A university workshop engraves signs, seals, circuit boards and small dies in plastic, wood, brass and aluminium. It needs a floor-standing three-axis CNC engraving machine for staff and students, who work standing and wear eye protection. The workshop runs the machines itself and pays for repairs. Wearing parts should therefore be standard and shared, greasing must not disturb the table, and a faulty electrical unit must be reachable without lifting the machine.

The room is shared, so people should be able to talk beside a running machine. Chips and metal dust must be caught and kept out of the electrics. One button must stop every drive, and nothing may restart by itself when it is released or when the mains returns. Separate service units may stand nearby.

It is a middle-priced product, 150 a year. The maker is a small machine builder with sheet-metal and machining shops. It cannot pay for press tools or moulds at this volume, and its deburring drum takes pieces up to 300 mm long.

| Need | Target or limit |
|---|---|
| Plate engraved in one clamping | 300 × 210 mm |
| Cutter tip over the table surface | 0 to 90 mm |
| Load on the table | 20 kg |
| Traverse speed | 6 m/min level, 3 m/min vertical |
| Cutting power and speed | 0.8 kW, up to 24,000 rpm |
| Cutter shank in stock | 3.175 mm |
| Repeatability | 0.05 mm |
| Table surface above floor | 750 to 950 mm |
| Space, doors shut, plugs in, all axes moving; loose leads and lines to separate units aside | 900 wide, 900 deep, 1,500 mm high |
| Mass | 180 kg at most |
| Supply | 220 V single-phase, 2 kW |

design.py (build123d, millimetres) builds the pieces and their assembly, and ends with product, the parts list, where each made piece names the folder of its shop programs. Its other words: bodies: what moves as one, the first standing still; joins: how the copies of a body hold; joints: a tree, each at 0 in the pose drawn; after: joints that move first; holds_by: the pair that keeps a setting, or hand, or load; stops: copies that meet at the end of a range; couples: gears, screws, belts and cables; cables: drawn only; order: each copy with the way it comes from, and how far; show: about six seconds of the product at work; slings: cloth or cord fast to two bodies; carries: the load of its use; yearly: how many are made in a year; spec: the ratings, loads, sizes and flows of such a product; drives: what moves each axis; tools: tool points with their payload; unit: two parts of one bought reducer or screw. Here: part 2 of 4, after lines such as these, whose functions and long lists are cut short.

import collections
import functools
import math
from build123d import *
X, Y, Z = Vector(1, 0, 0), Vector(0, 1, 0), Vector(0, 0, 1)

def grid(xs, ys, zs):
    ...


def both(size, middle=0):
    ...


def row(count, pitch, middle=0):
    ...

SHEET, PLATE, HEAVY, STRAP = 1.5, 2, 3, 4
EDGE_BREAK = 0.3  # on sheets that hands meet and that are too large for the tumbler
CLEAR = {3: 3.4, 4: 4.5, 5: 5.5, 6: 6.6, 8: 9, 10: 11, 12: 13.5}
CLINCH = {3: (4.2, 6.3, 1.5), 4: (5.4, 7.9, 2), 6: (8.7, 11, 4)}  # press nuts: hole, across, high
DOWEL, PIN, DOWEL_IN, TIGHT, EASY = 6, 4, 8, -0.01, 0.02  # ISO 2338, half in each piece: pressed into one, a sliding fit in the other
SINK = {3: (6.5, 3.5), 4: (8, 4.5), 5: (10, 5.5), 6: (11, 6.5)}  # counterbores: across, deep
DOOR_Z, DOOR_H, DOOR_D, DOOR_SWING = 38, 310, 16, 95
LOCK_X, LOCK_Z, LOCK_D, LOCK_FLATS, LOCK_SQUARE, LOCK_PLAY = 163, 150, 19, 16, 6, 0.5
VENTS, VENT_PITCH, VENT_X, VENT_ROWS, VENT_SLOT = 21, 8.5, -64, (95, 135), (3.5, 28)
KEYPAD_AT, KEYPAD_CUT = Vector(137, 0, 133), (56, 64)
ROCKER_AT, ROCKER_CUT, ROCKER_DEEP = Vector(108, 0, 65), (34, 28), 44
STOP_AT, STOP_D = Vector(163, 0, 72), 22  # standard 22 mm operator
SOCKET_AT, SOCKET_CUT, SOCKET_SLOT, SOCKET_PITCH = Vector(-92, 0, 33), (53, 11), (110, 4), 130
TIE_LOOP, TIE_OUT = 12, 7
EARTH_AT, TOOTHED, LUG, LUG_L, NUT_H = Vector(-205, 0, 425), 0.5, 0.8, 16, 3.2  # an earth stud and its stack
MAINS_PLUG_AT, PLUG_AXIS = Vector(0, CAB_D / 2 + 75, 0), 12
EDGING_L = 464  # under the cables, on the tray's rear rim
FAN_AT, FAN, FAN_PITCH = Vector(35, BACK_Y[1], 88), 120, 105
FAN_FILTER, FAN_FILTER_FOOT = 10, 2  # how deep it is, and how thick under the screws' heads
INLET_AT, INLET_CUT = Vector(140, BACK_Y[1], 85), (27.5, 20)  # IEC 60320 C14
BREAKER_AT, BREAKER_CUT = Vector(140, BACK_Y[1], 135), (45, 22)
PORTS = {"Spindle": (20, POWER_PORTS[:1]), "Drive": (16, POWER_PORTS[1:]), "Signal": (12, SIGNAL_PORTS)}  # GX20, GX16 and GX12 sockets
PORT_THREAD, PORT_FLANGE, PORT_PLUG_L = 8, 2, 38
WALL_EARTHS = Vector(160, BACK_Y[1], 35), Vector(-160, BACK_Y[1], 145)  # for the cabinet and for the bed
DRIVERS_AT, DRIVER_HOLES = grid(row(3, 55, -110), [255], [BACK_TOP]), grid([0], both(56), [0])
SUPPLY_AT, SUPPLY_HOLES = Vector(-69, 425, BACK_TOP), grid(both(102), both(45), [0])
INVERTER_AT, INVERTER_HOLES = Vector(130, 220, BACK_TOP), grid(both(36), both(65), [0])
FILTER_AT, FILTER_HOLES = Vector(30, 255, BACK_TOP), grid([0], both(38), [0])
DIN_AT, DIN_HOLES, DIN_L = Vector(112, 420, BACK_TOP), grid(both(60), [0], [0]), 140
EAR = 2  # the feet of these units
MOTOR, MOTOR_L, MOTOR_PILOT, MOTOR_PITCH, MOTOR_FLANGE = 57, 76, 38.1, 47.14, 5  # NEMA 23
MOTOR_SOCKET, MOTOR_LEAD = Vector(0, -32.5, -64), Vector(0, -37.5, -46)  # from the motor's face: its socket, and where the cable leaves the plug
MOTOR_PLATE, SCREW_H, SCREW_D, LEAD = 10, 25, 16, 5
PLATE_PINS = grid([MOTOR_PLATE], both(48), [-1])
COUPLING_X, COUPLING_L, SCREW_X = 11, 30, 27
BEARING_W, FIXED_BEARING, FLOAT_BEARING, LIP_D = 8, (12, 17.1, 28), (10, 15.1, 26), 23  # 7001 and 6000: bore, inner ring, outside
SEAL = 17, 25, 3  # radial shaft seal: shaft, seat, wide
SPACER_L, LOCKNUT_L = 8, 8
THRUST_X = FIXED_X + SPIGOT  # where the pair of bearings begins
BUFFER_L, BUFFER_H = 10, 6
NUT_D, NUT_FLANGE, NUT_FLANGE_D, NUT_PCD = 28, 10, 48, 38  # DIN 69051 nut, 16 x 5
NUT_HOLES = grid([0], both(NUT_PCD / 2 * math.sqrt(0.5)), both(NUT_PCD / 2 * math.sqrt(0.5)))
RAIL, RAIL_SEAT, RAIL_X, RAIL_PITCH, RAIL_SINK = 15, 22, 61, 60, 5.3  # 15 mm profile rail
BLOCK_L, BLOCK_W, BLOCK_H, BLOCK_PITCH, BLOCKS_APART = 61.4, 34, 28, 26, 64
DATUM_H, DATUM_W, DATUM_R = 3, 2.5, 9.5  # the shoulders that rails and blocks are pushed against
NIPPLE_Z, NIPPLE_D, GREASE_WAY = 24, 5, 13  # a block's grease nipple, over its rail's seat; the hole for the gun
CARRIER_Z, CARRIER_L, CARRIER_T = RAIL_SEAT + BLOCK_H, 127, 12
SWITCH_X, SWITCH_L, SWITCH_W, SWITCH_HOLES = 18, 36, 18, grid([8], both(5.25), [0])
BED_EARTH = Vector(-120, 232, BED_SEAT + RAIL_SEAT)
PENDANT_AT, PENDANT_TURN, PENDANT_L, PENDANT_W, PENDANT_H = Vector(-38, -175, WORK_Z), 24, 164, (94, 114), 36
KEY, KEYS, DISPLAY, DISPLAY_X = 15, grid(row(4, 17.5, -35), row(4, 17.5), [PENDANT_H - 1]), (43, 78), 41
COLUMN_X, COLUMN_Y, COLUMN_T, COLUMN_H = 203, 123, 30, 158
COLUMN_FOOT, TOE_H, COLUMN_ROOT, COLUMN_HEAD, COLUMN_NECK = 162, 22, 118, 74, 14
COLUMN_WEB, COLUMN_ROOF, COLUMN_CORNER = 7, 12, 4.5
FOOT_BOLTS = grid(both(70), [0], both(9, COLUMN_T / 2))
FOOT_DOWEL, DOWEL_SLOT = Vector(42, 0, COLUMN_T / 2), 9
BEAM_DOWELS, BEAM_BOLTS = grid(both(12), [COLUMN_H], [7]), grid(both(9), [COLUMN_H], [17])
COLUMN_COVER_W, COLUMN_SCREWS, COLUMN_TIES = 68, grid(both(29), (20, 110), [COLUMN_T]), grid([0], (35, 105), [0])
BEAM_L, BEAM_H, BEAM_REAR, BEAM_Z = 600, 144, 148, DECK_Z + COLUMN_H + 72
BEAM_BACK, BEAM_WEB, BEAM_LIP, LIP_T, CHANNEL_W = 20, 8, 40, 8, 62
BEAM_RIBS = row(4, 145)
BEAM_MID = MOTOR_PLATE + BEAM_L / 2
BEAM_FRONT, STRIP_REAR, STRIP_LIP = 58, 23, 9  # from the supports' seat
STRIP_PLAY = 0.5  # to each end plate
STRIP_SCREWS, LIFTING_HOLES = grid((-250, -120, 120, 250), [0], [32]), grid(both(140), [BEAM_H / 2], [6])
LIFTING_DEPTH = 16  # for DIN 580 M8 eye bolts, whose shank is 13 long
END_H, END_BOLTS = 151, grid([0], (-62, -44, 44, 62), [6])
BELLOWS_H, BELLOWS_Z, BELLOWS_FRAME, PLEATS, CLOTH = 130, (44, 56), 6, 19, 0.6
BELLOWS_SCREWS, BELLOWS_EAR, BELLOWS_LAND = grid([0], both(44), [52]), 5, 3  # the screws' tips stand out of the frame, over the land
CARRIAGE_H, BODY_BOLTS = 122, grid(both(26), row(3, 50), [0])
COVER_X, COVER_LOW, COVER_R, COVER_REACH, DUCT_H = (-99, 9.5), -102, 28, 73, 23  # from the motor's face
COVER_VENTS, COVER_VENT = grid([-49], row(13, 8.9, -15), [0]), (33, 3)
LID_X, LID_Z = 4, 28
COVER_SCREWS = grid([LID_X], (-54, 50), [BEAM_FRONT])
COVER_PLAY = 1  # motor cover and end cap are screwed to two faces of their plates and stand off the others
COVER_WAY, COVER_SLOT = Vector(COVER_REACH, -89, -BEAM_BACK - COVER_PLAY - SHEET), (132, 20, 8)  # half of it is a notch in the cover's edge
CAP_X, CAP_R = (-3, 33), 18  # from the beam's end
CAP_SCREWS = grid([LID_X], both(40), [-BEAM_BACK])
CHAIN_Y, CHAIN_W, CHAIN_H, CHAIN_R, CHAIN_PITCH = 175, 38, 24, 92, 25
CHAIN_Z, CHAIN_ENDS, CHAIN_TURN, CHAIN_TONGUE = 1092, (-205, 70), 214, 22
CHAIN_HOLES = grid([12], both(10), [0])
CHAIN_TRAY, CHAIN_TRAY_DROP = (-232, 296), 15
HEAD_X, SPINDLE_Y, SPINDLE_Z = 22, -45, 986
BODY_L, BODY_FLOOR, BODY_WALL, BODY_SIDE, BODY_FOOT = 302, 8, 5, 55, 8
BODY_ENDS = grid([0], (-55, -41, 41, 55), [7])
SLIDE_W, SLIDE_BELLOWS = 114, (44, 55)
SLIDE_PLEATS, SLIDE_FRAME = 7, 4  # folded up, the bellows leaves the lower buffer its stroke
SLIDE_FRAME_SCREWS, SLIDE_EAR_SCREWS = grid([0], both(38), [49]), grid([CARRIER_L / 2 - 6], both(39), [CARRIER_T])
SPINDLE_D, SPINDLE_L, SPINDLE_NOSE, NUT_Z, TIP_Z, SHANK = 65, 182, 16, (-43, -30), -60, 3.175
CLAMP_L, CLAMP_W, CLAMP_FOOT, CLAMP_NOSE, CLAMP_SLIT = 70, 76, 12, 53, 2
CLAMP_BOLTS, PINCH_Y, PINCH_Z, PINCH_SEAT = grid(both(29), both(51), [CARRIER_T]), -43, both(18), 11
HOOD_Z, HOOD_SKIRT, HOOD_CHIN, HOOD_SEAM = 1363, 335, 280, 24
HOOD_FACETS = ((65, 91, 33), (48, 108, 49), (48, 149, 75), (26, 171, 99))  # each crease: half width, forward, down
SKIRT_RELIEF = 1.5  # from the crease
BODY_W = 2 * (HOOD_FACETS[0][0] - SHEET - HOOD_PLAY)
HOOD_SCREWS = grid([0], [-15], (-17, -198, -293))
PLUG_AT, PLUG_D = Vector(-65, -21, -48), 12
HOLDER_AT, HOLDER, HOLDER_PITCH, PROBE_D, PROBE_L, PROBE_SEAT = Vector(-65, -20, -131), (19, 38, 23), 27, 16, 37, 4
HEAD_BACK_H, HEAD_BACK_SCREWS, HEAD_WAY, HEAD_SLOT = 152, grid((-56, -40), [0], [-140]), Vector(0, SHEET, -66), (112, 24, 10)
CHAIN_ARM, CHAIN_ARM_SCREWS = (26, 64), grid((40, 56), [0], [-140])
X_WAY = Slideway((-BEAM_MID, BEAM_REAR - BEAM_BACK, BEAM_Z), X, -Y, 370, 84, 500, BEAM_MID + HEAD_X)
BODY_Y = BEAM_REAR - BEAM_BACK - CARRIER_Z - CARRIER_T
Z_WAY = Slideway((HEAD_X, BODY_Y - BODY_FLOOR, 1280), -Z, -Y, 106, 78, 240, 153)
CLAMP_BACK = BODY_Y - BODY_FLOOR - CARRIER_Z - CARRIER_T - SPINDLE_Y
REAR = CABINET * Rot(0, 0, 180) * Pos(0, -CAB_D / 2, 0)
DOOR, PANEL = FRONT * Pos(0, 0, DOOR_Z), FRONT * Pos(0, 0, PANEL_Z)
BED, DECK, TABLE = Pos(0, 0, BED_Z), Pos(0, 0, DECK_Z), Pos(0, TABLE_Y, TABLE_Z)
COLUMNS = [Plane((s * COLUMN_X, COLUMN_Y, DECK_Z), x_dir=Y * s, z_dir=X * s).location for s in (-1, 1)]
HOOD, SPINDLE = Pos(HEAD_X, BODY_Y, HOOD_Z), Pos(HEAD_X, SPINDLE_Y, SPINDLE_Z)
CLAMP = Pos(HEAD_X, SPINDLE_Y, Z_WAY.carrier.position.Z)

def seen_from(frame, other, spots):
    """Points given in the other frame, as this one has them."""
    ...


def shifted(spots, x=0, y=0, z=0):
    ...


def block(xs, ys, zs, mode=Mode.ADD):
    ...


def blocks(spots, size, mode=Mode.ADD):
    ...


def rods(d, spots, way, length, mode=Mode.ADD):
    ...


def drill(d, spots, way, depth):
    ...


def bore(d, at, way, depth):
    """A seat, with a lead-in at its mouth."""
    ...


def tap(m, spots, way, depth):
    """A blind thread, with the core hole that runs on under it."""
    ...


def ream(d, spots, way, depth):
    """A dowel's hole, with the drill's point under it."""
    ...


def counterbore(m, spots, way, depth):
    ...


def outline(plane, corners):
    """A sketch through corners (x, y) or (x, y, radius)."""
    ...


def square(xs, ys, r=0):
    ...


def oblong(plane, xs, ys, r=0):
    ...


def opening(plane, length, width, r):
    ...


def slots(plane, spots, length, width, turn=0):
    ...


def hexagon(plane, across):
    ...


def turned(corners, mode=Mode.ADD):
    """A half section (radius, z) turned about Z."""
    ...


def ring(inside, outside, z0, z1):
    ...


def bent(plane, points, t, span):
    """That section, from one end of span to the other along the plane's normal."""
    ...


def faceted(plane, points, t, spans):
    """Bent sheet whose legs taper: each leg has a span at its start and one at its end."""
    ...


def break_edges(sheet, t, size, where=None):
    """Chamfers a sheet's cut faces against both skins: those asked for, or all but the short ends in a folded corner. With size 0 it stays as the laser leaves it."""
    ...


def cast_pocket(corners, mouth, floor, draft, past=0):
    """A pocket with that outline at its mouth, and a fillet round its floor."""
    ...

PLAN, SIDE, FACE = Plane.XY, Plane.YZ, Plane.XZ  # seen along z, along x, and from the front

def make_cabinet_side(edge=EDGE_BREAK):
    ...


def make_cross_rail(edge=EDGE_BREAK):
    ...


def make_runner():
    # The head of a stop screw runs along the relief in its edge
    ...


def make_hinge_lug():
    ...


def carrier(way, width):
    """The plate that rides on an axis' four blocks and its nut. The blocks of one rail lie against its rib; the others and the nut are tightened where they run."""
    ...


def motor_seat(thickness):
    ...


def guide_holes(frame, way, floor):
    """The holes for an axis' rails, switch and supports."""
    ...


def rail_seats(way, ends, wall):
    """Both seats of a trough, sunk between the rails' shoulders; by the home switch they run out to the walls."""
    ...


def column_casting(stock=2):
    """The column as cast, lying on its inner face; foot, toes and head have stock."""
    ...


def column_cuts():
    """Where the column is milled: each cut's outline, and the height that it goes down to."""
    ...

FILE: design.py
def make_column():
    with BuildPart() as column:
        add(column_casting())
        for cut, floor in column_cuts():
            extrude(cut.moved(Pos(0, 0, floor)), COLUMN_T, Z, mode=Mode.SUBTRACT)
        drill(CLEAR[6], FOOT_BOLTS, Y, TOE_H)
        ream(DOWEL + TIGHT, [FOOT_DOWEL], Y, DOWEL_IN)
        ream(DOWEL + TIGHT, BEAM_DOWELS, -Y, DOWEL_IN)
        drill(CLEAR[8], BEAM_BOLTS, -Y, COLUMN_ROOF)
        drill(CLEAR[6], COLUMN_TIES, Z, COLUMN_WEB)
        tap(4, COLUMN_SCREWS, -Z, 9)
    return column.part


def column_cover(height):
    extrude(oblong(PLAN.offset(COLUMN_T), both(COLUMN_COVER_W / 2), (PLATE, height), 3), SHEET, Z)
    drill(CLEAR[4], COLUMN_SCREWS, Z, SHEET)


def make_left_column_cover():
    with BuildPart() as cover:
        column_cover(COLUMN_H - 36)
    return cover.part


def make_right_column_cover():
    with BuildPart() as cover:
        column_cover(COLUMN_H - 4)
    return cover.part


BEAM_ENDS = both(BEAM_L / 2, BEAM_MID)
TRAY_SCREWS = grid([BEAM_MID + x for x in BEAM_RIBS], [CHAIN_Z - CHAIN_H / 2 - CHAIN_TRAY_DROP - BEAM_Z], [-BEAM_BACK])


def beam_pockets(stock=0):
    """Between the ribs; behind the screw's supports the back is solid."""
    walls = [BEAM_MID + x for x in BEAM_RIBS]
    for left, right in zip(walls, walls[1:]):
        cast_pocket(square((left + 12, right - 12), both(BEAM_H / 2 - 12), 10), -BEAM_BACK, -BEAM_WEB, 3, stock)


def make_beam():
    with BuildPart() as beam:
        block(BEAM_ENDS, both(BEAM_H / 2), (-BEAM_BACK, BEAM_LIP))
        block(BEAM_ENDS, both(BEAM_H / 2 - LIP_T), (RAIL_SEAT + DATUM_H, BEAM_LIP), Mode.SUBTRACT)
        rail_seats(X_WAY, BEAM_ENDS, BEAM_H / 2 - LIP_T)
        block(BEAM_ENDS, both(CHANNEL_W / 2), (0, RAIL_SEAT), Mode.SUBTRACT)
        beam_pockets()
        guide_holes(X_WAY.frame, X_WAY, BEAM_BACK)
        for side in (-1, 1):
            tap(5, shifted(END_BOLTS, BEAM_MID + side * BEAM_L / 2), X * -side, 12)
            drill(3, shifted(STRIP_SCREWS, BEAM_MID, side * BEAM_H / 2), Y * -side, LIP_T)
        ream(PIN + TIGHT, PLATE_PINS, X, DOWEL_IN)
        tap(8, [p for column in COLUMNS for p in seen_from(X_WAY.frame, column, BEAM_BOLTS)], Y, 15)
        ream(DOWEL + EASY, [p for column in COLUMNS for p in seen_from(X_WAY.frame, column, BEAM_DOWELS)], Y, DOWEL_IN + 0.5)
        tap(8, shifted(LIFTING_HOLES, BEAM_MID), -Y, LIFTING_DEPTH)
        tap(4, TRAY_SCREWS, Z, 9)
    return beam.part


def end_plate():
    block((0, MOTOR_PLATE), both(END_H / 2), (-BEAM_BACK, BEAM_FRONT))
    drill(CLEAR[5], END_BOLTS, X, MOTOR_PLATE)
    drill(CLEAR[3], BELLOWS_SCREWS, X, MOTOR_PLATE)
    tap(4, [(LID_X, END_H / 2, LID_Z)], -Y, 8)


def switch_lead(way):
    return Vector(0, way.gauge / 2, RAIL_SEAT + SWITCH_W / 2)


def make_x_motor_plate():
    with BuildPart() as plate:
        end_plate()
        motor_seat(MOTOR_PLATE)
        drill(PIN + EASY, PLATE_PINS, -X, MOTOR_PLATE)
        drill(7, [switch_lead(X_WAY)], X, MOTOR_PLATE)
        tap(4, COVER_SCREWS, -Z, 8)
    return plate.part


def make_x_end_plate():
    with BuildPart() as plate:
        end_plate()
        tap(4, CAP_SCREWS, Z, 8)
    return plate.part


def beam_strip():
    bent(SIDE, [(SHEET, STRIP_REAR), (SHEET, BEAM_FRONT), (SHEET - STRIP_LIP, BEAM_FRONT)], SHEET, both(BEAM_L / 2 - STRIP_PLAY))


def make_upper_strip(edge=EDGE_BREAK):
    with BuildPart() as strip:
        beam_strip()
        break_edges(strip, SHEET, edge)
        drill(CLEAR[3], STRIP_SCREWS, Y, SHEET)
    return strip.part


def make_lower_strip(edge=EDGE_BREAK):
    with BuildPart() as strip:
        beam_strip()
        blocks(grid(both(COLUMN_X + COLUMN_T / 2), [0], [STRIP_REAR]), (COLUMN_T + 2, 4 * SHEET, 40), Mode.SUBTRACT)
        break_edges(strip, SHEET, edge)
        drill(CLEAR[3], STRIP_SCREWS, Y, SHEET)
    return strip.part


COVER_TOP = END_H / 2 + SHEET


def make_motor_cover():
    r = COVER_R - SHEET
    with BuildPart() as band:
        bent(PLAN, [(COVER_REACH, COVER_TOP), (COVER_X[0], COVER_TOP, r), (COVER_X[0], COVER_LOW, r), (COVER_REACH, COVER_LOW)], SHEET, (-BEAM_BACK - COVER_PLAY, BEAM_FRONT))
        block((COVER_X[1], COVER_REACH), (0, COVER_TOP), (-BEAM_BACK + 10, BEAM_FRONT), Mode.SUBTRACT)
        drill(CLEAR[4], [(LID_X, COVER_TOP, LID_Z)], -Y, SHEET)
    return band.part


def make_motor_cover_front():
    duct = COVER_LOW + DUCT_H
    with BuildPart() as front:
        corners = [(COVER_X[0], COVER_LOW, COVER_R), (COVER_REACH, COVER_LOW), (COVER_REACH, duct), (COVER_X[1], duct), (COVER_X[1], COVER_TOP), (COVER_X[0], COVER_TOP, COVER_R)]
        extrude(outline(PLAN.offset(BEAM_FRONT), corners), SHEET, Z)
        extrude(slots(PLAN.offset(BEAM_FRONT), COVER_VENTS, *COVER_VENT), SHEET, Z, mode=Mode.SUBTRACT)
        drill(CLEAR[4], COVER_SCREWS, Z, SHEET)
    return front.part


def make_motor_cover_back():
    # The notch is open toward the column, so the cover goes on and off with the cables in place
    with BuildPart() as back:
        corners = [(COVER_X[0], COVER_LOW, COVER_R), (COVER_REACH, COVER_LOW), (COVER_REACH, COVER_TOP), (COVER_X[0], COVER_TOP, COVER_R)]
        extrude(outline(PLAN.offset(COVER_WAY.Z), corners), SHEET, Z)
        extrude(opening(Plane(COVER_WAY), *COVER_SLOT), SHEET, Z, mode=Mode.SUBTRACT)
    return back.part


CAP_FRONT, CAP_LOW = BEAM_FRONT + COVER_PLAY + SHEET, -END_H / 2 - COVER_PLAY


def make_end_cap():
    with BuildPart() as cap:
        points = [(CAP_X[0], -BEAM_BACK - SHEET), (CAP_X[1], -BEAM_BACK - SHEET, CAP_R - SHEET), (CAP_X[1], CAP_FRONT), (CAP_X[0], CAP_FRONT)]
        bent(FACE, points, SHEET, (-END_H / 2, -CAP_LOW))
        drill(CLEAR[4], CAP_SCREWS, -Z, SHEET)
    return cap.part


def make_end_cap_lid():
    with BuildPart() as lid:
        corners = [(CAP_X[0], -BEAM_BACK - SHEET), (CAP_X[1], -BEAM_BACK - SHEET, CAP_R), (CAP_X[1], CAP_FRONT, 2 * SHEET), (CAP_X[0], CAP_FRONT)]
        extrude(outline(FACE, corners), SHEET, Y)
        drill(CLEAR[4], [(LID_X, 0, LID_Z)], Y, SHEET)  # for the screw on top; below, it drains the cap
    return lid.part


CHAIN_TRAY_AT = Pos(0, BEAM_REAR, CHAIN_Z - CHAIN_H / 2)
CHAIN = Pos(CHAIN_TURN, CHAIN_Y, CHAIN_Z + CHAIN_R)
CHAIN_SCREWS = [[Vector(x - CHAIN_TURN - p.X, p.Y, z - CHAIN_H / 2) for p in CHAIN_HOLES] for x, z in zip(CHAIN_ENDS, both(CHAIN_R))]


def make_chain_tray(edge=EDGE_BREAK):
    width = CHAIN_Y + CHAIN_W / 2 + 6 - BEAM_REAR
    with BuildPart() as tray:
        bent(SIDE, [(width, 16), (width, 0), (0, 0), (0, -CHAIN_TRAY_DROP - 9)], PLATE, CHAIN_TRAY)
        break_edges(tray, PLATE, edge)
        drill(CLEAR[4], seen_from(CHAIN_TRAY_AT, X_WAY.frame, TRAY_SCREWS), Y, PLATE)
        drill(CLINCH[4][0], seen_from(CHAIN_TRAY_AT, CHAIN, CHAIN_SCREWS[0]), -Z, PLATE)
    return tray.part


# Head

EAR_SCREWS = [[Vector(x * (CARRIER_L / 2 - BELLOWS_EAR), y * CARRIAGE_H / 2, 3) for y in (-1, 1)] for x in (-1, 1)]
BODY_SCREWS = seen_from(Z_WAY.frame, X_WAY.carrier, shifted(BODY_BOLTS, z=CARRIER_T + BODY_FLOOR))
BODY_END = MOTOR_PLATE + BODY_L
HOLDER_SCREWS = grid([HOLDER_AT.X], both(HOLDER_PITCH / 2, HOLDER_AT.Y), [HOLDER_AT.Z + HOLDER[2] / 2])


def make_carriage():
    with BuildPart() as carriage:
        carrier(X_WAY, CARRIAGE_H)
        drill(5, BODY_BOLTS, Z, CARRIER_T)
        for p in EAR_SCREWS[0] + EAR_SCREWS[1]:
            tap(3, [p], Y * -math.copysign(1, p.Y), 6)
    return carriage.part


def make_z_body():
    length, half = (MOTOR_PLATE, BODY_END), BODY_W / 2
    with BuildPart() as body:
        block(length, both(half), (-BODY_FLOOR, BODY_SIDE))
        block(length, both(half - BODY_WALL), (RAIL_SEAT + DATUM_H, BODY_SIDE), Mode.SUBTRACT)
        rail_seats(Z_WAY, length, half - BODY_WALL)
        block(length, both(CHANNEL_W / 2), (0, RAIL_SEAT), Mode.SUBTRACT)
        guide_holes(Z_WAY.frame, Z_WAY, BODY_FLOOR)
        drill(CLEAR[5], BODY_SCREWS, -Z, BODY_FLOOR)
        tap(5, shifted(BODY_ENDS, MOTOR_PLATE), X, 12)
        ream(PIN + TIGHT, PLATE_PINS, X, DOWEL_IN)
        tap(5, shifted(BODY_ENDS[::3], BODY_END), -X, 12)
        for side in (-1, 1):
            tap(3, seen_from(Z_WAY.frame, HOOD, shifted(HOOD_SCREWS[1:], side * half)), Y * -side, 7)
        tap(3, seen_from(Z_WAY.frame, HOOD, shifted(HOLDER_SCREWS, SHEET)), Y, 9)
        tap(4, seen_from(Z_WAY.frame, HOOD, HEAD_BACK_SCREWS + CHAIN_ARM_SCREWS), Z, 9)
    return body.part


def make_z_motor_plate():
    with BuildPart() as plate:
        block((0, MOTOR_PLATE), both(BODY_W / 2), (-BODY_FLOOR, BODY_SIDE))
        motor_seat(MOTOR_PLATE)
        drill(CLEAR[5], BODY_ENDS, X, MOTOR_PLATE)
        drill(PIN + EASY, PLATE_PINS, -X, MOTOR_PLATE)
        drill(7, [switch_lead(Z_WAY)], X, MOTOR_PLATE)
    return plate.part


def make_z_foot_plate():
    with BuildPart() as plate:
        block((0, BODY_FOOT), both(BODY_W / 2), (-BODY_FLOOR, BODY_SIDE))
        drill(CLEAR[5], BODY_ENDS[::3], X, BODY_FOOT)
        drill(CLEAR[3], SLIDE_FRAME_SCREWS, X, BODY_FOOT)
    return plate.part


def make_z_slide():
    with BuildPart() as slide:
        carrier(Z_WAY, SLIDE_W)
        drill(5, CLAMP_BOLTS, -Z, CARRIER_T)
        drill(3, SLIDE_EAR_SCREWS, -Z, CARRIER_T)
    return slide.part


def make_spindle_clamp():
    half = [(SLIDE_W / 2, CLAMP_BACK), (SLIDE_W / 2, CLAMP_BACK - CLAMP_FOOT), (CLAMP_W / 2, CLAMP_BACK - CLAMP_FOOT, 8.5), (CLAMP_W / 2, -26), (16, -CLAMP_NOSE)]
    with BuildPart() as clamp:
        extrude(outline(PLAN, half + [(-x, *rest) for x, *rest in half[::-1]]), CLAMP_L / 2, Z, both=True)
        bore(SPINDLE_D, (0, 0, CLAMP_L / 2), -Z, CLAMP_L)  # H7, drawn shut by the pinch screws
        block(both(CLAMP_SLIT / 2), (-CLAMP_NOSE, 0), both(CLAMP_L / 2), Mode.SUBTRACT)
        drill(CLEAR[5], seen_from(CLAMP, Z_WAY.carrier, CLAMP_BOLTS), -Y, CLAMP_FOOT)
        drill(SINK[6][0], grid([PINCH_SEAT], [PINCH_Y], PINCH_Z), X, CLAMP_W / 2)
        drill(CLEAR[6], grid([0], [PINCH_Y], PINCH_Z), X, PINCH_SEAT)
        drill(6, grid([0], [PINCH_Y], PINCH_Z), -X, CLAMP_W / 2)
    return clamp.part


def make_hood(edge=EDGE_BREAK):
    creases = [(x, -forward) for x, forward, _ in HOOD_FACETS]
    wide = HOOD_FACETS[0][0]
    tops = [-down - 2.6 for *_, down in HOOD_FACETS[:-1]] + [-HOOD_FACETS[-1][2] - 1.5]
    half = [((-HOOD_SKIRT, -SHEET),) * 2] + [((-low, a), (-low, b)) for low, a, b in zip((HOOD_SKIRT, HOOD_CHIN, HOOD_CHIN), tops, tops[1:])]
    with BuildPart() as hood:
        points = [(-wide, 0), *[(-x, y) for x, y in creases], *creases[::-1], (wide, 0)]
        faceted(PLAN, points, SHEET, [*half, ((-HOOD_CHIN, tops[-1]),) * 2, *[span[::-1] for span in half[::-1]]])
        corner = creases[0][1]
        extrude(outline(SIDE, [(corner, -SHEET), (corner, -SHEET - 3), (corner + 3, -SHEET)]), wide, X, both=True, mode=Mode.SUBTRACT)
        (x0, y0), (x1, y1) = creases[:2]
        for side in (-1, 1):  # each skirt ends short of the chin's bend
            with Locations(Pos(side * x1, y1, 0) * Rot(0, 0, side * math.degrees(math.atan2(y0 - y1, x0 - x1)))):
                block(both(SKIRT_RELIEF), both(2 * SHEET), (-HOOD_SKIRT, -HOOD_CHIN), Mode.SUBTRACT)
        break_edges(hood, SHEET, edge, lambda face: not -HOOD_CHIN / 2 < face.center().Z < -HOOD_FACETS[0][2])  # the sloping edges lie in the weld
        drill(CLEAR[3], shifted(HOOD_SCREWS, -wide), X, 2 * wide)
        drill(CLEAR[3], HOLDER_SCREWS, X, SHEET)
        drill(PLUG_D + 0.2, [PLUG_AT], X, SHEET)
    return hood.part


def make_hood_top():
    wide, brow = HOOD_FACETS[0][0], -HOOD_FACETS[0][1] - 0.5
    halves = [wide, wide, *(x for x, *_ in HOOD_FACETS)]
    with BuildPart() as top:
        points = [(-HOOD_SEAM, 0), (brow, 0), (brow, -HOOD_FACETS[0][2]), *[(-forward, -down) for _, forward, down in HOOD_FACETS[1:]]]
        faceted(SIDE, points, SHEET, [(both(a), both(b)) for a, b in zip(halves, halves[1:])])
    return top.part


def make_head_back():
    half = BODY_W / 2
    with BuildPart() as back:
        bent(SIDE, [(SHEET, -HEAD_BACK_H), (SHEET, 0), (1 - HOOD_SEAM, 0)], SHEET, both(half - 2 * SHEET))
        bent(PLAN, [(half, 1 - HOOD_SEAM), (half, SHEET), (-half, SHEET), (-half, 1 - HOOD_SEAM)], SHEET, (-34, -2 * SHEET))
        drill(CLINCH[3][0], shifted(HOOD_SCREWS[:1], -half), X, 2 * half)
        drill(CLEAR[4], HEAD_BACK_SCREWS + CHAIN_ARM_SCREWS, Y, SHEET)
        extrude(opening(Plane(HEAD_WAY, x_dir=X, z_dir=-Y), *HEAD_SLOT), SHEET, -Y, mode=Mode.SUBTRACT)
    return back.part


def make_chain_arm():
    shelf = CHAIN_Z + 2 * CHAIN_R - CHAIN_H / 2 - HOOD_Z
    with BuildPart() as arm:
        bent(SIDE, [(CHAIN_Y + CHAIN_W / 2 - BODY_Y, shelf), (SHEET, shelf), (SHEET, shelf - 52)], STRAP, CHAIN_ARM)
        drill(CLEAR[4], CHAIN_ARM_SCREWS, Y, SHEET + STRAP)
        drill(4, seen_from(HOOD, CHAIN, CHAIN_SCREWS[1]), -Z, STRAP)
    return arm.part


def make_probe_holder():
    with BuildPart() as holder:
        block((-HOLDER[0], 0), both(HOLDER[1] / 2), (0, HOLDER[2]))
        bore(PROBE_D + 0.25, (-HOLDER[0] / 2, 0, HOLDER[2]), -Z, HOLDER[2] - PROBE_SEAT)
        counterbore(3, [p - HOLDER_AT - X * HOLDER[0] for p in HOLDER_SCREWS], X, HOLDER[0])
    return holder.part


# Bought: fasteners

ORIGIN = [(0, 0, 0)]


def shank(m, length):
    return [(0, -length), (0.39 * m, -length), (m / 2, 0.11 * m - length), (m / 2, 0)]


@functools.cache
def make_cap_screw(m, length):
    head, key = {3: (5.5, 2.5), 4: (7, 3), 5: (8.5, 4), 6: (10, 5), 8: (13, 6), 10: (16, 8)}[m]
    with BuildPart() as screw:
        turned([*shank(m, length), (head / 2, 0), (head / 2, 0.9 * m), (0.45 * head, m), (0, m)])
        extrude(hexagon(PLAN.offset(m), key), 0.55 * m, -Z, mode=Mode.SUBTRACT)
    return screw.part


@functools.cache
def make_pan_screw(m, length):
    head, high = {3: (5.6, 2.4), 4: (8, 3.1)}[m]
    with BuildPart() as screw:
        turned([*shank(m, length), (head / 2, 0), (head / 2, 0.45 * high), (0.3 * head, high), (0, high)])
        for size in ((0.5 * head, 0.2 * m, high), (0.2 * m, 0.5 * head, high)):
            blocks([(0, 0, high)], size, Mode.SUBTRACT)
    return screw.part


@functools.cache
def make_nut(m, across, high):
    with BuildPart() as nut:
        extrude(hexagon(PLAN, across), high, Z)
        edge = across * 0.05
        turned([(m / 2, 0), (across / 2, 0), (0.59 * across, edge), (0.59 * across, high - edge), (across / 2, high), (m / 2, high)], Mode.INTERSECT)
    return nut.part


@functools.cache
def make_ring(inside, outside, high):
    """A washer, a standoff, or one ring of a bearing."""
    with BuildPart() as part:
        ring(inside, outside, 0, high)
    return part.part


@functools.cache
def make_press_nut(m):
    hole, across, high = CLINCH[m]
    with BuildPart() as nut:
        turned([(m / 2, -0.9), (hole / 2, -0.9), (hole / 2, 0), (across / 2, 0), (across / 2, high), (m / 2, high)])
    return nut.part


def make_stud(m, length):
    with BuildPart() as stud:
        turned([(0, 0), (m / 2, 0), (m / 2, length - 0.12 * m), (0.38 * m, length), (0, length)])
    return stud.part


def make_edging(length, width, r, t):
    """A rubber U round an opening in sheet of that thickness."""
    with BuildPart() as edging:
        for grow, z, high in ((1.4, -1, 1), (0, 0, t), (1.4, t, 1)):
            extrude(opening(PLAN.offset(z), length + 2 * grow, width + 2 * grow, r + grow), high, Z)
        extrude(opening(PLAN.offset(-1), length - 2.4, width - 2.4, r - 1.2), t + 2, Z, mode=Mode.SUBTRACT)
    return edging.part


def make_cover_edging():
    with BuildPart() as edging:
        add(make_edging(*COVER_SLOT, SHEET))
        split(bisect_by=SIDE, keep=Keep.BOTTOM)
    return edging.part


def make_tray_edging():
    grip = PLATE / 2 - 0.1
    with BuildPart() as edging:
        extrude(outline(SIDE, [(-3, -8), (-grip, -8), (-grip, 0), (grip, 0), (grip, -8), (3, -8), (3, 1.5, 1.4), (-3, 1.5, 1.4)]), EDGING_L / 2, X, both=True)
    return edging.part


def make_toothed_washer():
    with BuildPart() as washer:  # DIN 6798 A, pressed flat
        ring(4.3, 8, 0, TOOTHED)
        with PolarLocations(4, 11):
            Box(2, 0.5, 2 * TOOTHED, mode=Mode.SUBTRACT)
    return washer.part


def make_earth_lug():
    with BuildPart() as lug:
        ring(4.3, 8, 0, LUG)
        block((3, LUG_L), both(2), (0, LUG))
        rods(4.4, [(LUG_L, 0, 2.2)], -X, LUG_L / 2)
    return lug.part


def make_dowel(d, length):
    with BuildPart() as dowel:
        turned([(0, 0), (0.4 * d, 0), (d / 2, 0.1 * d), (d / 2, length - 0.1 * d), (0.4 * d, length), (0, length)])
    return dowel.part


def make_clip():
    with BuildPart() as clip:
        ring(8, 16, 0, 1)
        block((2, 9), both(3.3), (0, 1), Mode.SUBTRACT)
    return clip.part


# Bought: drives and guides


def make_stepper():
    with BuildPart() as motor:
        extrude(oblong(PLAN, both(MOTOR / 2), both(MOTOR / 2), 4), MOTOR_L, -Z)
        blocks(grid(both(MOTOR / 2), both(MOTOR / 2), [-MOTOR_FLANGE - MOTOR_L / 2]), (20, 20, MOTOR_L), Mode.SUBTRACT)
        rods(MOTOR_PILOT, ORIGIN, Z, 1.6)
        drill(5, grid(both(MOTOR_PITCH / 2), both(MOTOR_PITCH / 2), [0]), -Z, MOTOR_FLANGE)
        drill(8.1, [(0, 0, 1.6)], -Z, 61.7)
        block(both(9), (MOTOR_SOCKET.Y, -MOTOR / 2), both(8, MOTOR_SOCKET.Z))
        extrude(keyed_nose(0), 5, Y, mode=Mode.SUBTRACT)
    return motor.part


def keyed_nose(tight):
    x, low, high = 6 + tight, *both(4 + tight, MOTOR_SOCKET.Z)
    return outline(FACE.offset(-MOTOR_SOCKET.Y), [(-x, low), (x, low), (x, high, 2), (-x, high, 2)])


def make_motor_plug():
    with BuildPart() as plug:  # right-angled, 0.04 tight in its socket
        extrude(oblong(FACE.offset(-MOTOR_SOCKET.Y), both(8), both(10, MOTOR_SOCKET.Z + 2), 2), 10, -Y)
        extrude(keyed_nose(0.02), 5, Y)
        rods(9, [MOTOR_LEAD], -Z, 8)
    return plug.part


def make_stepper_shaft():
    with BuildPart() as shaft:
        turned([(0, -60), (4, -60), (4, 20.5), (3.5, 21), (0, 21)])
        block((3.5, 4), both(4), (6, 21), Mode.SUBTRACT)
    return shaft.part


def make_coupling():
    with BuildPart() as coupling:
        ring(8, 25, 0, COUPLING_L)
        drill(FLOAT_BEARING[0], [(0, 0, COUPLING_L)], -Z, COUPLING_L / 2)
        for z in (11, 18):
            turned([(9, z), (13, z), (13, z + 1), (9, z + 1)], Mode.SUBTRACT)
    return coupling.part


def make_shaft_seal():
    shaft, seat, wide = SEAL[0] / 2, SEAL[1] / 2 + 0.05, SEAL[2]
    with BuildPart() as seal:  # drawn free: 0.1 tight in its seat, and its lip 0.2 tight on the spacer
        turned([(seat, 0), (seat, wide), (seat - 1.5, wide), (seat - 1.5, 1), (shaft + 1.5, 1), (shaft + 0.8, wide - 0.4), (shaft - 0.1, wide - 0.7), (shaft + 0.7, 0)])
    return seal.part


def grease_nipple(at, way):
    """Flush type, DIN 3405, for a needle nozzle. Y is greased through the bed's ends, with the table on; X behind its bellows; Z with the hood off."""
    rods(NIPPLE_D, [at], way, 0.7)
    drill(2, [at + way * 0.7], -way, 2)


SHOULDER_X = THRUST_X + 2 * BEARING_W + SPACER_L
LOCKNUT_X = THRUST_X - SPACER_L - LOCKNUT_L

def make_ball_screw(way):
    seat, journal, tail = FLOAT_BEARING[0] / 2, FIXED_BEARING[0] / 2, way.far + 2
    clip = tail + BEARING_W
    with BuildPart() as screw:
        turned([(0, SCREW_X), (seat - 0.5, SCREW_X), (seat, SCREW_X + 0.5), (seat, LOCKNUT_X - 2), (journal, LOCKNUT_X - 2), (journal, SHOULDER_X), (SCREW_D / 2, SHOULDER_X),
                (SCREW_D / 2, tail - 1), (SCREW_D / 2 - 1, tail), (seat, tail), (seat, clip), (4, clip), (4, clip + 1.05), (seat, clip + 1.05), (seat, clip + 3), (seat - 0.5, clip + 3.5), (0, clip + 3.5)])
    return screw.part


def make_ball_nut():
    with BuildPart() as nut:
        ring(SCREW_D + 0.1, NUT_FLANGE_D, -NUT_FLANGE, 0)
        block(both(NUT_FLANGE_D), both(20), both(NUT_FLANGE_D), Mode.INTERSECT)
        ring(SCREW_D + 0.1, NUT_D - 0.04, 0, 32)
        drill(CLEAR[5], [(p.Y, p.Z, 0) for p in NUT_HOLES] + grid(both(NUT_PCD / 2), [0], [0]), -Z, NUT_FLANGE)
        grease_nipple(Vector(0, 16.5, -NUT_FLANGE), -Z)
    return nut.part


def make_buffer():
    with BuildPart() as buffer:
        turned([*shank(4, 6), (5, 0), (5, BUFFER_L, 1.5), (0, BUFFER_L)])
    return buffer.part


def rail_section(play):
    half = [(RAIL / 2 + play, 0), (RAIL / 2 + play, 5 + play), (5.5 + play, 7 + play), (5.5 + play, 9 - play), (RAIL / 2 + play, 11 - play), (RAIL / 2 + play, 13 + play), (5.5 + play, RAIL + play)]
    return outline(SIDE, half + [(-y, z) for y, z in half[::-1]])


def make_rail(way):
    with BuildPart() as rail:
        extrude(rail_section(0), way.rail, X)
        drill(CLEAR[4], grid(way.rail_pitches, [0], [RAIL]), -Z, RAIL)
        drill(7.5, grid(way.rail_pitches, [0], [RAIL]), -Z, RAIL_SINK)
    return rail.part


BLOCK_THREADS = grid(both(BLOCK_PITCH / 2), both(BLOCK_PITCH / 2), [BLOCK_H])


@functools.cache
def make_guide_block():
    with BuildPart() as guide:
        block(both(19.7), both(BLOCK_W / 2), (4.3, BLOCK_H))
        block(both(BLOCK_L / 2), both(BLOCK_W / 2 - 0.5), (4.3, BLOCK_H - 1))
        extrude(rail_section(0.04), BLOCK_L, X, both=True, mode=Mode.SUBTRACT)
        drill(4, BLOCK_THREADS, -Z, 5)
        grease_nipple(Vector(BLOCK_L / 2, 0, NIPPLE_Z), X)
    return guide.part


def make_home_switch():
    with BuildPart() as switch:
        extrude(oblong(SIDE, both(SWITCH_W / 2), (0, SWITCH_W), 1), SWITCH_L, X)
        drill(CLEAR[3], SWITCH_HOLES, Z, SWITCH_W)
        drill(12, [(SWITCH_L - 8, 0, SWITCH_W)], -Z, 0.3)  # the sensing face
    return switch.part


def pleats(xs, zs, count, height):
    step = (xs[1] - xs[0]) / (2 * count)
    fold = [(xs[0] + k * step, zs[0] + 2 * CLOTH if k % 2 == 0 else zs[1]) for k in range(2 * count + 1)]
    extrude(outline(FACE, fold + [(x, z - 2 * CLOTH) for x, z in fold[::-1]]), height / 2, Y, both=True)


def bellows_length(side):
    return BEAM_L / 2 - side * HEAD_X - CARRIER_L / 2


def make_beam_bellows(side):
    """From the end plate to the carriage, which two ears hold it to."""
    length, low = bellows_length(side), BELLOWS_Z[0]
    with BuildPart() as bellows:
        block((0, BELLOWS_FRAME), both(BELLOWS_H / 2), BELLOWS_Z)
        block((length - BELLOWS_FRAME, length), both(BELLOWS_H / 2), BELLOWS_Z)
        block((0, BELLOWS_FRAME + BELLOWS_LAND), both(BELLOWS_H / 2), (low, low + 2 * CLOTH))
        pleats((BELLOWS_FRAME + BELLOWS_LAND, length - BELLOWS_FRAME), BELLOWS_Z, PLEATS, BELLOWS_H)
        if side < 0:  # room for the home flag
            block((length - 4.4, length), both(SWITCH_W / 2 + 1, X_WAY.flag.Y), BELLOWS_Z, Mode.SUBTRACT)
        for y in (-1, 1):
            block((length, length + 2 * BELLOWS_EAR), (y * CARRIAGE_H / 2, y * (CARRIAGE_H / 2 + 2)), (low + 4, BELLOWS_Z[1]))
        drill(CLEAR[3], [(length + BELLOWS_EAR, -BELLOWS_H / 2, CARRIER_Z + EAR_SCREWS[0][0].Z)], Y, BELLOWS_H)
        drill(3, BELLOWS_SCREWS, X, BELLOWS_FRAME)
    return bellows.part


SLIDE_GAP = BODY_END - Z_WAY.at - CARRIER_L / 2


def make_slide_bellows():
    """From the foot plate up to the slide."""
    face, width = CARRIER_Z + CARRIER_T, SLIDE_W - 4
    with BuildPart() as bellows:
        block((-SLIDE_FRAME, 0), both(width / 2), SLIDE_BELLOWS)
        block((-SLIDE_GAP, 2 - SLIDE_GAP), both(width / 2), (SLIDE_BELLOWS[0], face + 2))
        block((-SLIDE_GAP - 11, -SLIDE_GAP), both(width / 2), (face, face + 2))
        pleats((2 - SLIDE_GAP, -SLIDE_FRAME), SLIDE_BELLOWS, SLIDE_PLEATS, width)
        drill(CLEAR[3], shifted(SLIDE_EAR_SCREWS, Z_WAY.at - BODY_END, 0, CARRIER_Z), Z, 2)
        drill(3, SLIDE_FRAME_SCREWS, -X, SLIDE_FRAME)
    return bellows.part


def make_cable_chain():
    ends = [x - CHAIN_TURN for x in CHAIN_ENDS]

    def band(high):
        outer, inner = CHAIN_R + high / 2, CHAIN_R - high / 2
        with BuildSketch(FACE) as sketch:
            with BuildLine():
                for r in (outer, inner):
                    Line((ends[0], -r), (0, -r))
                    ThreePointArc((0, -r), (r, 0), (0, r))
                    Line((0, r), (ends[1], r))
                Line((ends[0], -outer), (ends[0], -inner))
                Line((ends[1], outer), (ends[1], inner))
            make_face()
        return sketch.sketch

    links = [Pos(-x, 0, -CHAIN_R) for x in range(CHAIN_PITCH // 2, -ends[0], CHAIN_PITCH)] + [Pos(-x, 0, CHAIN_R) for x in range(CHAIN_PITCH // 2, -ends[1], CHAIN_PITCH)]
    links += [Rot(0, -turn, 0) * Pos(0, 0, -CHAIN_R) for turn in row(12, 15, 90)]
    with BuildPart() as chain:
        extrude(band(CHAIN_H), CHAIN_W / 2, Y, both=True)
        extrude(band(CHAIN_H - 5), CHAIN_W / 2 - 2.5, Y, both=True, mode=Mode.SUBTRACT)
        blocks(links, (4, CHAIN_W - 5, CHAIN_H + 2), Mode.SUBTRACT)
        blocks([link * Pos(0, y, 0) for link in links for y in both(CHAIN_W / 2)], (1.2, 2, CHAIN_H + 2), Mode.SUBTRACT)
        with Locations(*[link * Pos(-8, y, 0) * Rot(90, 0, 0) for link in links for y in both(CHAIN_W / 2)]):
            Cylinder(3, 1.6, mode=Mode.SUBTRACT)
        for x, holes in zip(ends, CHAIN_SCREWS):
            block((x - CHAIN_TONGUE, x), both(CHAIN_W / 2), (holes[0].Z, holes[0].Z + 2.5))
            drill(CLEAR[4], holes, Z, 2.5)
    return chain.part


# Bought: spindle and probe

SPINDLE_PLUG, NIPPLES = Vector(0, 12, SPINDLE_L), grid(both(16), [-14], [SPINDLE_L])


def make_spindle():
    with BuildPart() as spindle:
        turned([(7.55, 0), (SPINDLE_D / 2 - 0.5, 0), (SPINDLE_D / 2, 0.5), (SPINDLE_D / 2, SPINDLE_L - 1), (SPINDLE_D / 2 - 1, SPINDLE_L), (0, SPINDLE_L), (0, 160.1), (7.55, 160.1)])
        rods(18, [SPINDLE_PLUG], Z, 28)
        rods(10, NIPPLES, Z, 18)
        drill(4, NIPPLES, Z, 18)
    return spindle.part


def make_spindle_nose():
    with BuildPart() as nose:
        turned([(7.55, 0), (31.5, 0), (31.5, -3), (30, -3), (29.5, -SPINDLE_NOSE + 2), (27, -SPINDLE_NOSE), (7.55, -SPINDLE_NOSE)])
    return nose.part


COLLET_Z = NUT_Z[0] + 2


def make_spindle_shaft():
    with BuildPart() as shaft:  # ER11 socket, M14 x 0.75
        turned([(0, 160), (7.5, 160), (7.5, NUT_Z[1] + 2), (7, NUT_Z[1] + 2), (7, COLLET_Z + 3), (5.5, COLLET_Z + 3), (3.4, COLLET_Z + 18), (3.4, COLLET_Z + 26), (0, COLLET_Z + 26)])
        blocks(grid(both(7.5), [0], [-23]), (2, 15, 6), Mode.SUBTRACT)
    return shaft.part


def make_collet():
    with BuildPart() as collet:  # ER11
        turned([(SHANK / 2 - 0.02, 0), (5.5, 0), (5.5, 3), (3.4, 18), (SHANK / 2 - 0.02, 18)])
        blocks([Rot(0, 0, turn + 45 * k) * Pos(0, 0, 7 + 4 * k) for k in (0, 1) for turn in (0, 90)], (12, 0.3, 18), Mode.SUBTRACT)
    return collet.part


def make_collet_nut():
    high = NUT_Z[1] - NUT_Z[0]
    with BuildPart() as nut:
        turned([(3.5, 0), (8, 0), (9.5, 1.5), (9.5, high), (7, high), (7, 2), (3.5, 2)])
        with Locations((0, 0, 3.5)), PolarLocations(9.5, 6):
            Box(2, 10, 7, mode=Mode.SUBTRACT)
    return nut.part


def make_cutter():
    with BuildPart() as cutter:  # 20 degree engraving bit, ground to its middle
        turned([(0, 0), (0.1, 0), (SHANK / 2, 8.4), (SHANK / 2, 38), (0, 38)])
        block((0.05, SHANK), both(SHANK), (0, 10), Mode.SUBTRACT)
    return cutter.part


PLUG_L = 36
PROBE_AT = HOLDER_AT + Vector(-HOLDER[0] / 2, 0, PROBE_SEAT)


def make_probe_plug():
    with BuildPart() as plug:  # GX12
        turned([(0, -8), (PLUG_D / 2, -8), (PLUG_D / 2, 0), (9, 0), (9, 3), (6, 3), (6, 5), (7.8, 5), (7.8, 10), (6, 10), (6, 26), (5, 27), (6.5, 28), (6.5, 32), (3, PLUG_L), (0, PLUG_L)])
    return plug.part


def make_probe():
    with BuildPart() as probe:
        turned([(0, 0), (PROBE_D / 2 - 0.5, 0), (PROBE_D / 2, 0.5), (PROBE_D / 2, PROBE_L - 0.5), (PROBE_D / 2 - 0.5, PROBE_L), (3, PROBE_L), (3, PROBE_L + 5), (0, PROBE_L + 5)])
    return probe.part


def make_probe_lead():
    start, end = PLUG_AT - X * PLUG_L, PROBE_AT + Z * (PROBE_L + 5)
    hang = Spline((-124, -14, -60), (-111, -13, -95), (-96, -16, -134), (-95, -20, -155), (-106, -23, -168), (-119, -26, -154), (-115, -28, -126), (-103, -29, -98), (-92, -26, -78))
    turns, coil = 48, []
    for k in range(6 * turns + 1):
        along, angle = hang % (k / (6 * turns)), k * math.pi / 3
        out = along.cross(Y).normalized()
        coil.append(hang @ (k / (6 * turns)) + (out * math.cos(angle) + along.cross(out) * math.sin(angle)) * 4.3)
    lead_in = [start + Vector(p) for p in ((0, 0, 0), (-3, 0, 0), (-6, 0, 0), (-16, 1, 2), (-27, 3, 3), (-32, 5, -2), (-31, 6, -8))]
    lead_out = [end + Vector(p) for p in ((-9, -3, 14), (-2, -1, 12), (0, 0, 6), (0, 0, 3), (0, 0, 0))]
    wire = Spline(*lead_in, *coil, *lead_out).edge()
    with BuildPart() as lead:
        with BuildSketch(Plane(start, z_dir=wire % 0)):
            Circle(1.6)
        sweep(path=Wire([wire.trim(k / turns, (k + 1) / turns) for k in range(turns)]))
    return lead.part


# Bought: pendant and cabinet fittings; panel units face +z


def make_pendant():
    end, (narrow, wide) = PENDANT_L / 2, (w / 2 for w in PENDANT_W)
    half = [(-end, narrow, 9), (-8, narrow, 12), (6, wide, 12), (end, wide, 11)]
    plan = outline(PLAN, half + [(x, -y, r) for x, y, r in half[::-1]])
    with BuildPart() as pendant:
        extrude(plan, PENDANT_H, Z)
        fillet(pendant.edges().group_by(Axis.Z)[0] + pendant.edges().group_by(Axis.Z)[-1], 5)
        seam = [(x - math.copysign(0.6, x), y - 0.6, r) for x, y, r in half]
        block(both(PENDANT_L), both(PENDANT_L), both(0.4, PENDANT_H / 2), Mode.SUBTRACT)
        extrude(outline(PLAN.offset(PENDANT_H / 2), seam + [(x, -y, r) for x, y, r in seam[::-1]]), 0.4, Z, both=True)
        block((KEYS[0].X - 10, KEYS[-1].X + 10), (KEYS[0].Y - 10, KEYS[-1].Y + 10), (PENDANT_H - 1, PENDANT_H), Mode.SUBTRACT)
        block(both(DISPLAY[0] / 2, DISPLAY_X), both(DISPLAY[1] / 2), (PENDANT_H - 3, PENDANT_H), Mode.SUBTRACT)
        block((-end, 6 - end), both(23), both(3, PENDANT_H / 2), Mode.SUBTRACT)
        block((-end, 9 - end), (-38, -33), both(6, PENDANT_H / 2), Mode.SUBTRACT)  # USB port
    return pendant.part


@functools.cache
def make_pad(width, depth, high, r=0):
    """A key or a display's window."""
    with BuildPart() as pad:
        extrude(oblong(PLAN, both(width / 2), both(depth / 2), r), high, Z)
    return pad.part


PLUG_END = 52


@functools.cache
def make_cable_plug():
    with BuildPart() as plug:  # 50-way
        extrude(outline(FACE, [(-27, 0), (27, 0), (27, 22, 2), (17, 24, 2), (8, 40), (-8, 40), (-17, 24, 2), (-27, 22, 2)]), 7.5, Y, both=True)
        block(both(23), both(3.02), (-6, 0))  # 0.04 tight in its socket
        turned([(0, 40), (7, 40), (7, 43), (5.5, 44), (6.5, 46), (5, 48), (5.5, PLUG_END), (0, PLUG_END)])
        rods(7, grid(both(23), [0], [22]), Z, 14)
    return plug.part


def make_cable_tie():
    web = (VENT_PITCH - VENT_SLOT[0]) / 2
    with BuildPart() as tie:
        for grow, mode in ((1, Mode.ADD), (0, Mode.SUBTRACT)):
            rods(TIE_LOOP + 2 * grow, [(0, -TIE_OUT - 0.5, -1.25)], Z, 2.5, mode)
            block(both(web + grow), (-TIE_OUT, SHEET + grow), both(1.25), mode)
        block(both(2.2), both(2, -TIE_OUT - TIE_LOOP / 2 - 3), both(2.2))
        block((0, 22), both(0.5, -TIE_OUT - TIE_LOOP / 2 - 3), both(1.25))
    return tie.part


def make_socket():
    with BuildPart() as socket:
        block(both(SOCKET_PITCH / 2 + 5), both(10), (-SHEET - 4, -SHEET))
        block(both(26), both(5), (-14, 3))
        block(both(23), both(3), (-3, 3), Mode.SUBTRACT)
        drill(3, grid(both(SOCKET_PITCH / 2), [0], [-SHEET]), -Z, 4)
    return socket.part


def snap_in(cut, rim, high, deep, t=SHEET):
    """A bezel, and a body with a spring barb on each side, for sheet of that thickness."""
    x, y = cut[0] / 2 - 0.2, cut[1] / 2 - 0.2
    extrude(oblong(PLAN, both(cut[0] / 2 + rim), both(cut[1] / 2 + rim), 1.5), high, Z)
    block(both(x), both(y), (-deep, 0))
    for side in (-1, 1):
        extrude(outline(FACE, [(side * x, -t), (side * (x + 0.7), -t), (side * x, -t - 6)]), 4, Y, both=True)


def make_keypad():
    with BuildPart() as keypad:
        snap_in(KEYPAD_CUT, 3, 4, 18)
        block(both(26), (6, 28), (3, 4), Mode.SUBTRACT)
        blocks(grid((1, 18), (-5, -14, -25), [4]) + [Vector(-17, -25, 4)], (13, 6, 2))
        rods(12, [(-17, -8, 4)], Z, 10)
    return keypad.part


def make_rocker_switch():
    with BuildPart() as switch:
        snap_in(ROCKER_CUT, 3, 3, ROCKER_DEEP)
        block(both(14), both(11), (0, 3), Mode.SUBTRACT)
    return switch.part


def make_rocker():
    with BuildPart() as rocker:
        extrude(outline(SIDE, [(-10.8, 0), (10.8, 0), (10.8, 4), (0, 4.5), (-10.8, 9)]), 13.8, X, both=True)
    return rocker.part


def make_stop_switch():
    with BuildPart() as switch:
        turned([(0, -44), (9.5, -44), (9.5, -12), (STOP_D / 2, -12), (STOP_D / 2, 0), (14.5, 0), (14.5, 8), (12, 10), (11, 15), (6, 15), (6, 0), (0, 0)])
    return switch.part


def make_stop_button():
    with BuildPart() as button:
        turned([(0, 0), (6, 0), (6, 20), (20, 20, 1), (20, 29, 3), (10, 31.5), (0, 32)])
    return button.part


def make_lock():
    with BuildPart() as lock:
        ring(12.1, LOCK_D, -DOOR_D, 0)
        block(both(LOCK_FLATS / 2), both(LOCK_D), (-DOOR_D, 0), Mode.INTERSECT)
        turned([(6.05, 0), (11, 0), (11, 1), (9, 3), (6.05, 3)])
    return lock.part


CAM_Z = -DOOR_D - SHEET - LOCK_PLAY


def make_lock_core():
    with BuildPart() as core:
        rods(12, [(0, 0, CAM_Z)], Z, 3 - CAM_Z)
        block(both(LOCK_SQUARE / 2), both(LOCK_SQUARE / 2), (CAM_Z - PLATE + 0.1, CAM_Z))
        block(both(0.8), both(3.5), (-6, 3), Mode.SUBTRACT)
        drill(4, [(0, 0, CAM_Z - PLATE)], Z, 10)
    return core.part


def make_levelling_foot():
    with BuildPart() as foot:
        turned([(0, 0), (30, 0), (30, 8), (12, 18), (9, 24), (6, 24), (6, 98), (5, 99), (0, 99)])
    return foot.part


def make_fan():
    with BuildPart() as fan:
        extrude(oblong(PLAN, both(FAN / 2), both(FAN / 2), 6), 25, Z)
        drill(FAN - 5, ORIGIN, Z, 25)
        drill(CLEAR[4], grid(both(FAN_PITCH / 2), both(FAN_PITCH / 2), [0]), Z, 25)
        rods(42, ORIGIN, Z, 23)
        for size in ((FAN - 2, 4, 2), (4, FAN - 2, 2)):
            blocks([(0, 0, 1)], size)
        blocks([Rot(0, 0, k * 360 / 7) * Pos(36, 0, 13) * Rot(35, 0, 0) for k in range(7)], (36, 26, 1.2))
    return fan.part


def make_fan_filter():
    """On the outside of the drawer's rear wall; the fan blows inward through it."""
    screws = grid(both(FAN_PITCH / 2), both(FAN_PITCH / 2), [0])
    with BuildPart() as guard:
        extrude(oblong(PLAN, both(FAN / 2), both(FAN / 2), 6), FAN_FILTER, Z)
        drill(CLEAR[4], screws, Z, FAN_FILTER)
        drill(10, shifted(screws, z=FAN_FILTER_FOOT), Z, FAN_FILTER)
        blocks(grid([0], row(9, 10), [FAN_FILTER]), (84, 6, 4), Mode.SUBTRACT)
    return guard.part


INLET_DEEP, CONNECTOR_L, BREAKER_DEEP = 24, 50, 45


def coupler(tight):
    """The keyed section of an IEC 60320 C13 and C14 coupler."""
    x, y = 12 + tight, 8 + tight
    return outline(PLAN.offset(3), [(-x, -y, 2), (x, -y, 2), (x, y - 5), (x - 5, y), (5 - x, y), (-x, y - 5)])


def make_mains_inlet():
    with BuildPart() as inlet:
        snap_in(INLET_CUT, 2, 3, INLET_DEEP, PLATE)
        extrude(coupler(0), 17, -Z, mode=Mode.SUBTRACT)
    return inlet.part


def make_mains_connector():
    with BuildPart() as connector:  # 0.04 tight in the inlet
        extrude(coupler(0.02), 17, -Z)
        extrude(oblong(PLAN.offset(3), both(14), both(10), 3), 28, Z)
        turned([(0, 31), (7.5, 31), (5, CONNECTOR_L), (0, CONNECTOR_L)])
    return connector.part


def make_breaker():
    with BuildPart() as breaker:
        snap_in(BREAKER_CUT, 2, 3, BREAKER_DEEP, PLATE)
        extrude(outline(FACE, [(-15, 3), (15, 3), (15, 5), (0, 6), (-15, 10)]), 8, Y, both=True)
    return breaker.part


@functools.cache
def make_port_socket(d):
    with BuildPart() as socket:
        rods(d, [(0, 0, -PORT_THREAD)], Z, 2 * PORT_THREAD)
        rods(d + 3, ORIGIN, Z, PORT_FLANGE)
        drill(d - 3, [(0, 0, PORT_THREAD)], -Z, PORT_THREAD)
        block(both(0.8), (d / 2 - 2.5, d / 2 - 1), (0, PORT_THREAD))  # its key
    return socket.part


@functools.cache
def make_port_plug(d):
    r, mouth = d / 2, PORT_FLANGE + 1
    with BuildPart() as plug:  # with its screwed ring and cable clamp
        turned([(0, 0.5), (r - 1.6, 0.5), (r - 1.6, PORT_THREAD), (r, PORT_THREAD), (r, mouth), (r + 1.5, mouth), (r + 1.5, 12), (r - 0.5, 12), (r - 0.5, 27), (r - 2, 30), (r - 2, PORT_PLUG_L), (0, PORT_PLUG_L)])
        block(both(0.9), (r - 2.6, r - 1), (0, PORT_THREAD), Mode.SUBTRACT)
        blocks([(0, 0, PORT_PLUG_L - 4)], (d, 5, 5))
    return plug.part


def make_mains_plug():
    with BuildPart() as plug:  # NEMA 6-15P
        extrude(outline(PLAN, [(0, -7), (0, 7), (-14, 17, 4), (-42, 17, 3), (-42, -17, 3), (-14, -17, 4)]), 2 * PLUG_AXIS, Z)
        blocks(grid([-50], both(9.1), [PLUG_AXIS - 3]), (16, 6.35, 1.5))
        rods(4.75, [(-42, 0, PLUG_AXIS + 6)], -X, 20)
    return plug.part


DRIVER_H, SUPPLY_H, INVERTER_H, FILTER_H = 84, 42, 113, 30
DIN_H = {"supply": 100, "contactor": 84, "terminals": 48}


def ears(xs, ys, holes):
    block(xs, ys, (0, EAR))
    drill(CLEAR[4], holes, Z, EAR)


def make_driver():
    with BuildPart() as driver:
        ears(both(17), both(61), DRIVER_HOLES)
        block(both(17), both(50), (0, DRIVER_H - 9))
        blocks(grid([17], row(9, 10), [40]), (16, 6, DRIVER_H - 8), Mode.SUBTRACT)
        blocks(grid([-4], both(25), [DRIVER_H - 4.5]), (12, 36, 9))
    return driver.part


def make_motor_supply():
    with BuildPart() as supply:
        ears(both(107.5), both(57.5), SUPPLY_HOLES)
        block(both(96), both(57.5), (0, SUPPLY_H - 12))
        block((76, 94), both(46), (0, SUPPLY_H))
        blocks(grid(row(10, 8, -35), both(20), [SUPPLY_H - 12]), (4, 32, 3), Mode.SUBTRACT)
    return supply.part


def make_inverter():
    with BuildPart() as inverter:
        ears(both(42.5), both(71), INVERTER_HOLES)
        extrude(oblong(PLAN, both(42.5), both(59), 4), INVERTER_H, Z)
        blocks(grid(row(8, 9), both(59), [24]), (5, 20, 36), Mode.SUBTRACT)
        block(both(28), both(22), (INVERTER_H - 6, INVERTER_H), Mode.SUBTRACT)
    return inverter.part


def make_filter():
    with BuildPart() as part:
        ears(both(12), both(43), FILTER_HOLES)
        extrude(oblong(PLAN, both(22), both(31), 3), FILTER_H, Z)
    return part.part


def make_mounting_rail():
    with BuildPart() as rail:  # EN 60715, 35 x 7.5
        bent(SIDE, [(-17.5, 6.5), (-13.5, 6.5, 0.5), (-13.5, 0, 0.5), (13.5, 0, 0.5), (13.5, 6.5, 0.5), (17.5, 6.5)], 1, both(DIN_L / 2))
        drill(CLEAR[4], DIN_HOLES, Z, 1)
    return rail.part


def make_rail_unit(kind, width, depth):
    with BuildPart() as unit:
        block(both(width / 2), both(depth / 2), (7.5, DIN_H[kind]))
        for side in (-1, 1):
            extrude(outline(SIDE, [(side * y, z) for y, z in ((17.5, 7.5), (17.5, 6.5), (16.9, 6.5), (17.9, 2), (19.5, 2), (19.5, 7.5))]), width / 2, X, both=True)
        drill(5, grid(both(width / 4), both(depth / 2 - 5), [DIN_H[kind]]), -Z, 4)
        block(both(width / 2), both(depth / 4), (DIN_H[kind], DIN_H[kind] + 6))
    return unit.part


def standing(frame, spots, way):
    """Places for parts whose z points that way."""
    return [frame * Plane(p, z_dir=way).location for p in spots]


def on_panel(at):
    return PANEL * Pos(at) * Rot(90, 0, 0)


def on_wall(at):
    return PANEL * Pos(at) * Rot(-90, 0, 0)


def on_motor(way):
    """The Z motor has its socket to the right, away from the spindle's cable and tubes."""
    return way.on_screw(0) * Rot(0, 0, 180 * (way is Z_WAY))


def guide_blocks(way):
    """Each with its nipple outward."""
    return [way.carrier * Pos(p - Z * BLOCK_H) * Rot(0, 0, 180 * (p.X < 0)) * make_guide_block() for p in way.blocks]


# Earth studs, each with its sheet: a nut and a toothed washer fix the stud, and a second pair holds the lug
EARTH_STUDS = [(REAR * Pos(EARTH_AT) * Rot(90, 0, 90), SHEET), (on_wall(WALL_EARTHS[0]) * Rot(0, 0, -90), PLATE), (on_wall(WALL_EARTHS[1]), PLATE)]
EARTH_LUGS = [stud * Pos(0, 0, TOOTHED + NUT_H) for stud, _ in EARTH_STUDS] + [BED * Pos(BED_EARTH + Z * TOOTHED)]


def port_sockets(kind):
    d, spots = PORTS[kind]
    return [on_wall(p) * make_port_socket(d) for p in spots]


def port_nuts(kind):
    d, spots = PORTS[kind]
    return [on_wall(p - Y * (PLATE + 3)) * make_nut(d, d + 3, 3) for p in spots]


def port_plugs(kind):
    d, spots = PORTS[kind]
    return [on_wall(p) * make_port_plug(d) for p in spots]


def rails(way):
    rail = make_rail(way)
    return [way.frame * Pos(RAIL_X, y, RAIL_SEAT) * rail for y in both(way.gauge / 2)]


if __name__ == "__main__":
    cap, pan_head = make_cap_screw, make_pan_screw
    side, cross_rail, runner, lug, foot = make_cabinet_side(), make_cross_rail(), make_runner(), make_hinge_lug(), make_levelling_foot()
